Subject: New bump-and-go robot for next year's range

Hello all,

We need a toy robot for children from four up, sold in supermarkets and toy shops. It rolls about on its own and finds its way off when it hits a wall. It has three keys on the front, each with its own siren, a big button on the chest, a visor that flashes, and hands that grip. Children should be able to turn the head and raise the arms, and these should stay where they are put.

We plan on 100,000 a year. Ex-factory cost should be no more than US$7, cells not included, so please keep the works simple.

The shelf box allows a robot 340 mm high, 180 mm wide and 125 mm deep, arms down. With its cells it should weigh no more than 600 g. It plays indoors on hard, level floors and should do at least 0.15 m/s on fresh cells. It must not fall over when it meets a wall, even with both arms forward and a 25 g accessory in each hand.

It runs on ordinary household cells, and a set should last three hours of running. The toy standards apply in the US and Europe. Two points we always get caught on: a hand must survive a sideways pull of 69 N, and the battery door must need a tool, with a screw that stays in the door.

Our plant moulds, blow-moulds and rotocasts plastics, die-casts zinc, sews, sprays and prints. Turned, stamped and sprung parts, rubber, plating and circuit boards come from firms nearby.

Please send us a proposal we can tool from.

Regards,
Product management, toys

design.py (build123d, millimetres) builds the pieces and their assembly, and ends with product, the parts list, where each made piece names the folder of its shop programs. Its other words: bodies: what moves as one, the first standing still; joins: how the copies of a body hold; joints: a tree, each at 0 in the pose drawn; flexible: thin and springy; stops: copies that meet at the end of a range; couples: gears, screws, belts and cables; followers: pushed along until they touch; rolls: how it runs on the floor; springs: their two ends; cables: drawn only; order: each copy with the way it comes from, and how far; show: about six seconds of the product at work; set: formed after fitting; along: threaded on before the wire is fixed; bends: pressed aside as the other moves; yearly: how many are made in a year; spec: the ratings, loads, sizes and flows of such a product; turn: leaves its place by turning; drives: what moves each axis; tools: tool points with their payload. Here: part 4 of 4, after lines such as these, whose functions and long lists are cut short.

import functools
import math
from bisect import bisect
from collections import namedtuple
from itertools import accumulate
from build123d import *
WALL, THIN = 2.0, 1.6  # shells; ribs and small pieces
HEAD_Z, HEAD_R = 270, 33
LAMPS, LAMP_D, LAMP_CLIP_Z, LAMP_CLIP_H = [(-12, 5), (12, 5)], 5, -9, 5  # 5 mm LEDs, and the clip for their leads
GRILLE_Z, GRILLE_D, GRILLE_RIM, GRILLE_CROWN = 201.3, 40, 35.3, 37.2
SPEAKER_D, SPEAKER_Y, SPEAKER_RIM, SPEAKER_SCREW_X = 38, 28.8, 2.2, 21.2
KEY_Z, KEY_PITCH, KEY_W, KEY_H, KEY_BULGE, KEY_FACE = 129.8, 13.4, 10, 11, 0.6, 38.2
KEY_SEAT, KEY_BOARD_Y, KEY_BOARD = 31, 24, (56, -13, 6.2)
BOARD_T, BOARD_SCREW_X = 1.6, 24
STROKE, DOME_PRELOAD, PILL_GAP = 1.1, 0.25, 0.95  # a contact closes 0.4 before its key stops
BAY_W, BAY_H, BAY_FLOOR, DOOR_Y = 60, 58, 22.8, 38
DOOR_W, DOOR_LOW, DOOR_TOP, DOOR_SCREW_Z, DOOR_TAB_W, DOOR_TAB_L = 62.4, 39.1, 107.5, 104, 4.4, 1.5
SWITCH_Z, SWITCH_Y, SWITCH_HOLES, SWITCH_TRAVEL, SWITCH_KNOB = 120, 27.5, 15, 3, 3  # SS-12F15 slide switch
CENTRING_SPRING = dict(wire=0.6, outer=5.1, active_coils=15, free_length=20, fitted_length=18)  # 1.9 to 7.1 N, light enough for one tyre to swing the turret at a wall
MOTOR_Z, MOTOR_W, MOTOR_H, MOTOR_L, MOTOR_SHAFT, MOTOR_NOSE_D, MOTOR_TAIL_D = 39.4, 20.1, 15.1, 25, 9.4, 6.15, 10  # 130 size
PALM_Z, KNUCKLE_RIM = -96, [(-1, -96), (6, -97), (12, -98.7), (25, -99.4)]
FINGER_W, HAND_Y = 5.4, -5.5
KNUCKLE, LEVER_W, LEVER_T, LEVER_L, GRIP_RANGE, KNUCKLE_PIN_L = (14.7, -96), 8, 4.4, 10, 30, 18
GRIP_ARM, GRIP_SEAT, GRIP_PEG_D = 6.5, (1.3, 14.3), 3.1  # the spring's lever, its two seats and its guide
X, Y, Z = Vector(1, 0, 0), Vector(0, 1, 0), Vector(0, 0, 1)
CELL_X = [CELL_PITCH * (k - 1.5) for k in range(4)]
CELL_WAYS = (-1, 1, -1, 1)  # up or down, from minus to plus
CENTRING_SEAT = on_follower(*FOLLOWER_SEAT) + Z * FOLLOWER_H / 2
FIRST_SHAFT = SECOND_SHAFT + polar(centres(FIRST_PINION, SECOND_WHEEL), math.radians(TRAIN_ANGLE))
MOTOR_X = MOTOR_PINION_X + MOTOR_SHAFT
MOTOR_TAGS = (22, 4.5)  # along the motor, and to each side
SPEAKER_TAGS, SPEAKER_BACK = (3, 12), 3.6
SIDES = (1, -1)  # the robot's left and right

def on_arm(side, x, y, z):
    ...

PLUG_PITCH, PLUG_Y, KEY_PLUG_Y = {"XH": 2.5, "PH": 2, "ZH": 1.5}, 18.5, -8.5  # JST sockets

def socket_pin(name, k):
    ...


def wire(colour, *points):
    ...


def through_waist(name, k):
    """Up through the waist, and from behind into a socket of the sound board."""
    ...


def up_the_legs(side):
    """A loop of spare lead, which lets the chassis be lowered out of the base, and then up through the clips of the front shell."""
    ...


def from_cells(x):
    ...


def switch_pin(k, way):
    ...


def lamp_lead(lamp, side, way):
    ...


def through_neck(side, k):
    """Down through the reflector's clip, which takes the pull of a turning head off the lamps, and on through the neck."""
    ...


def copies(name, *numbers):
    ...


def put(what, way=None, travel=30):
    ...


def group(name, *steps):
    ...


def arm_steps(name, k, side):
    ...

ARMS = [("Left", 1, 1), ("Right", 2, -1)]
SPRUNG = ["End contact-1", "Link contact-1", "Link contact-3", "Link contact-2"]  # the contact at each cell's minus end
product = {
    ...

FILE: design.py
    "springs": [
        {"copy": "Centring spring-1", "from": ["centring lever", list(CENTRING_SEAT)], "to": ["frame", list(CENTRING_SEAT + Y * CENTRING_SPRING["fitted_length"])]},
        *({"copy": f"Grip spring-{k}", "from": [f"{name.lower()} shoulder", list(on_arm(side, GRIP_SEAT[0], HAND_Y, KNUCKLE[1] + GRIP_ARM))],
           "to": [f"{name.lower()} grip", list(on_arm(side, GRIP_SEAT[1], HAND_Y, KNUCKLE[1] + GRIP_ARM))]} for name, k, side in ARMS),
    ],
    # Supply: four AA cells in series. The slide switch breaks their common lead and stops everything.
    # 6 V rail, 0.45 A running and 1 A stalled: sound board socket J1, then a diode and a resettable fuse; feeds the motor, the speaker and the lamps.
    # 3.3 V rail, 5 mA: the board's regulator; feeds the sound chip.
    # Motor: transistor Q1, socket J2. Speaker: Q2, J4. Two lamps in series: Q3, J5. Three keys: chip inputs, J3. Chest button: contact on the board.
    # The leads end in JST XH, PH and ZH plugs at the boards and are soldered at their other ends; the plugs are not drawn
    "cables": [
        wire("red", *from_cells(CELL_X[3]), ("frame", (18, 6, 116), Z), *through_waist("cells", 0)),
        wire("black", *from_cells(CELL_X[0]), ("frame", (-12, 8, 112), X + Z), switch_pin(0, 1)),
        wire("black", switch_pin(1, -1), ("frame", (9, 10, 127), X - Y + Z * 2), *through_waist("cells", 1)),
        *(wire(colour, ("frame", (MOTOR_X + MOTOR_TAGS[0], FIRST_SHAFT.Y + side * MOTOR_TAGS[1], MOTOR_Z + MOTOR_H / 2 + 2.5), Z),
               *up_the_legs(side), *through_waist("motor", k)) for k, (colour, side) in enumerate((("red", -1), ("blue", 1)))),
        *(wire(colour, ("frame", (3 - k * PLUG_PITCH["PH"], BOARD_T - KEY_BOARD_Y, KEY_Z + KEY_PLUG_Y), Y), ("frame", (3 - k * PLUG_PITCH["PH"], -12, KEY_Z + KEY_PLUG_Y), Y), *through_waist("keys", k))
          for k, colour in enumerate(("yellow", "green", "white", "black"))),
        *(wire("white", ("frame", (side * SPEAKER_TAGS[0], SPEAKER_BACK - SPEAKER_Y, GRILLE_Z - SPEAKER_TAGS[1]), Y), ("frame", (side * 2 - 3, -12, 194), Y),
               ("frame", (side * 1.5 - 7, -3, 188), -Z), ("frame", socket_pin("speaker", k) + Y * 9, -Y), ("frame", socket_pin("speaker", k), -Y)) for k, side in enumerate(SIDES)),
        wire("red", lamp_lead(1, 1, 1), *through_neck(1, 0)),
        wire("green", lamp_lead(1, -1, 1), ("head", (0, -2, HEAD_Z + LAMPS[0][1]), -X), lamp_lead(0, 1, -1)),
        wire("black", lamp_lead(0, -1, 1), *through_neck(-1, 2)),
    ],
    "order": [
        group("driven wheel", put("Driven wheel-1"), put("Tyre-1", -X, 10)),
        group("free wheel", put("Wheel-3"), put("Tyre-2", X, 10)),
        group("axle", put("Drive axle-1"), put("Axle crown-1", -X, 20), put("@driven wheel", -X, 10), put("@free wheel", X, 10)),
        group("spindle", put("Spindle-1"), put("Clutch disc-1", Z, 20), put("Clutch gear-1", Z, 20), put("Clutch spring-1", Z, 20), put("Clutch washer-1", Z, 10),
              {"put": ["Clutch clip-1"], "path": [[-5, 0, 0], [0, 0, 10]]}),
        group("turret", put("Turret-1"), put("Thrust washer-1", Z, 15)),
        group("first gear", put("Gear shaft-1"), put("First gear-1", Z, 20)),
        group("second gear", put("Gear shaft-2"), put("Second gear-1", Z, 20)),
        group("motor", put(["Motor-1", "Motor rotor-1"]), put("Motor pinion-1", -X, 10)),
        group("idlers", put("Idler axle-1"), put("Wheel-1", X, 15), put("Wheel-2", -X, 15)),
        # The cam is pressed on over an anvil in the open turret, and the turret pinion against an anvil on the spindle's top end.
        group("drive", put("Chassis-1"), put("@turret", -Z, 35), put("Centring cam-1", Z, 15), put("Centring lever-1", Z, 20), put("Centring roller-1", Z, 15), put("Centring spring-1", Z, 15),
              put("Gearbox tray-1", Z), put("@spindle", Z, 45), put("Turret pinion-1", -Z, 20), put("@axle", -Z, 25), put("Turret cap-1", -Z, 20), put(copies("Turret screw", 1, 2), -Z, 15),
              put("@first gear", Z), put("@motor", Z), put("@second gear", Z), put("Gearbox lid-1", Z), put(copies("Gearbox screw", 1, 2, 3), Z), put("@idlers", Z, 50)),
        put("Base cover-1"), put("@drive", -Z, 55), put(copies("Chassis screw", 1, 2, 3, 4), -Z, 15),
        # The motor's leads are laid in the clips of the open front shell; all leads lie in the half waist before the rear shell closes.
        group("key pad", put("Key pad-1"), put(copies("Contact pill", 1, 2, 3), Y, 5)),
        group("legs front", put("Legs front-1"), put(copies("Key", 1, 2, 3), Y, 45), put("@key pad", Y), put("Key board-1", Y), put(copies("Key board screw", 1, 2), Y)),
        put("@legs front", -Y, 60),
        *(group(f"contact {k}", put(contact), put(f"Cell spring-{k}", Z * way, 10)) for k, (contact, way) in enumerate(zip(SPRUNG, CELL_WAYS), 1)),
        group("legs rear", put("Legs rear-1"), put("Door nut-1", -Y, 40), *(put(f"@contact {k}", Y) for k in (1, 2, 3, 4)), put("End contact-2", Y),
              put(["Switch-1", "Switch slider-1"], -Y, 45), put(copies("Switch screw", 1, 2), -Y)),
        put("@legs rear", Y, 80), put(copies("Leg screw", 1, 2, 3, 4), Y, 75), put("Belt-1", Z),
        group("button pad", put("Button pad-1"), put("Contact pill-4", Y, 5)),
        group("torso front", put("Torso front-1"), put("Speaker-1", Y, 40), put(copies("Speaker washer", 1, 2), Y), put(copies("Speaker screw", 1, 2), Y, 35), put("Chest button-1", Y, 40),
              put("@button pad", Y), put("Sound board-1", Y), put(copies("Sound board screw", 1, 2), Y), put("Collar-1", Z, 15)),
        put("@torso front", -Y, 45),
        *(step for name, k, side in ARMS for step in (arm_steps(name, k, side), put(f"@{name.lower()} arm", Y, 50))),
        group("neck", put("Neck-1"), put("Neck ring-1", -Z, 10)),
        group("reflector", put("Reflector-1"), put(copies("Lamp", 1, 2), Y, 15)),
        group("head", put("Helmet front-1"), put("Visor-1", -Y, 40), put("@reflector", Y), put(copies("Reflector screw", 1, 2), Y), put(copies("Ear", 1, 2), Y, 15), put("@neck", Y),
              put("Helmet rear-1", Y), put(copies("Helmet screw", 1, 2, 3), Y, 55)),
        put("@head", Y, 50), put("Torso rear-1", Y, 45), put(copies("Torso screw", 1, 2, 3, 4), Y, 60),
        put(copies("Cell", 1, 2, 3, 4), Y),
        put("Door washer-1", Y, 10),
        {"put": ["Battery door-1"], "path": [[0, 0.4, 2], [0, 20, 0]], "turn": {"at": [0, DOOR_Y + WALL, DOOR_LOW], "axis": [-1, 0, 0], "angle": 12}}, put("Door screw-1", Y, 15),
    ],
    "show": [
        {"move": {"switch": SWITCH_TRAVEL, "key 1": STROKE}, "seconds": 0.4},
        {"light": True, "move": {"key 1": 0, "left shoulder": 90, "right shoulder": 60, "head": 35}, "seconds": 1},
        {"move": {"spindle": 1080, "turret": -1080, "left grip": GRIP_RANGE, "right grip": GRIP_RANGE, "head": -35}, "seconds": 1.2, "steady": True},
        {"move": {"spindle": 1220, "left grip": 0, "right grip": 0, "right shoulder": 180, "chest button": STROKE}, "seconds": 1.2},
        {"move": {"spindle": 2300, "turret": -2300, "head": 0, "chest button": 0}, "seconds": 1.2, "steady": True},
        {"move": {"left shoulder": 0, "right shoulder": 0}, "seconds": 1},
    ],
    # The load is the pull of the toy standards' abuse test, sideways on a hand.
    "spec": {"size": [163, 112, 303], "grams": 545, "volts": 6, "loads": [{"on": "Left arm inner-1", "newtons": 69, "way": [1, 0, 0], "at": list(on_arm(1, 0, HAND_Y, PALM_Z))}]},
}
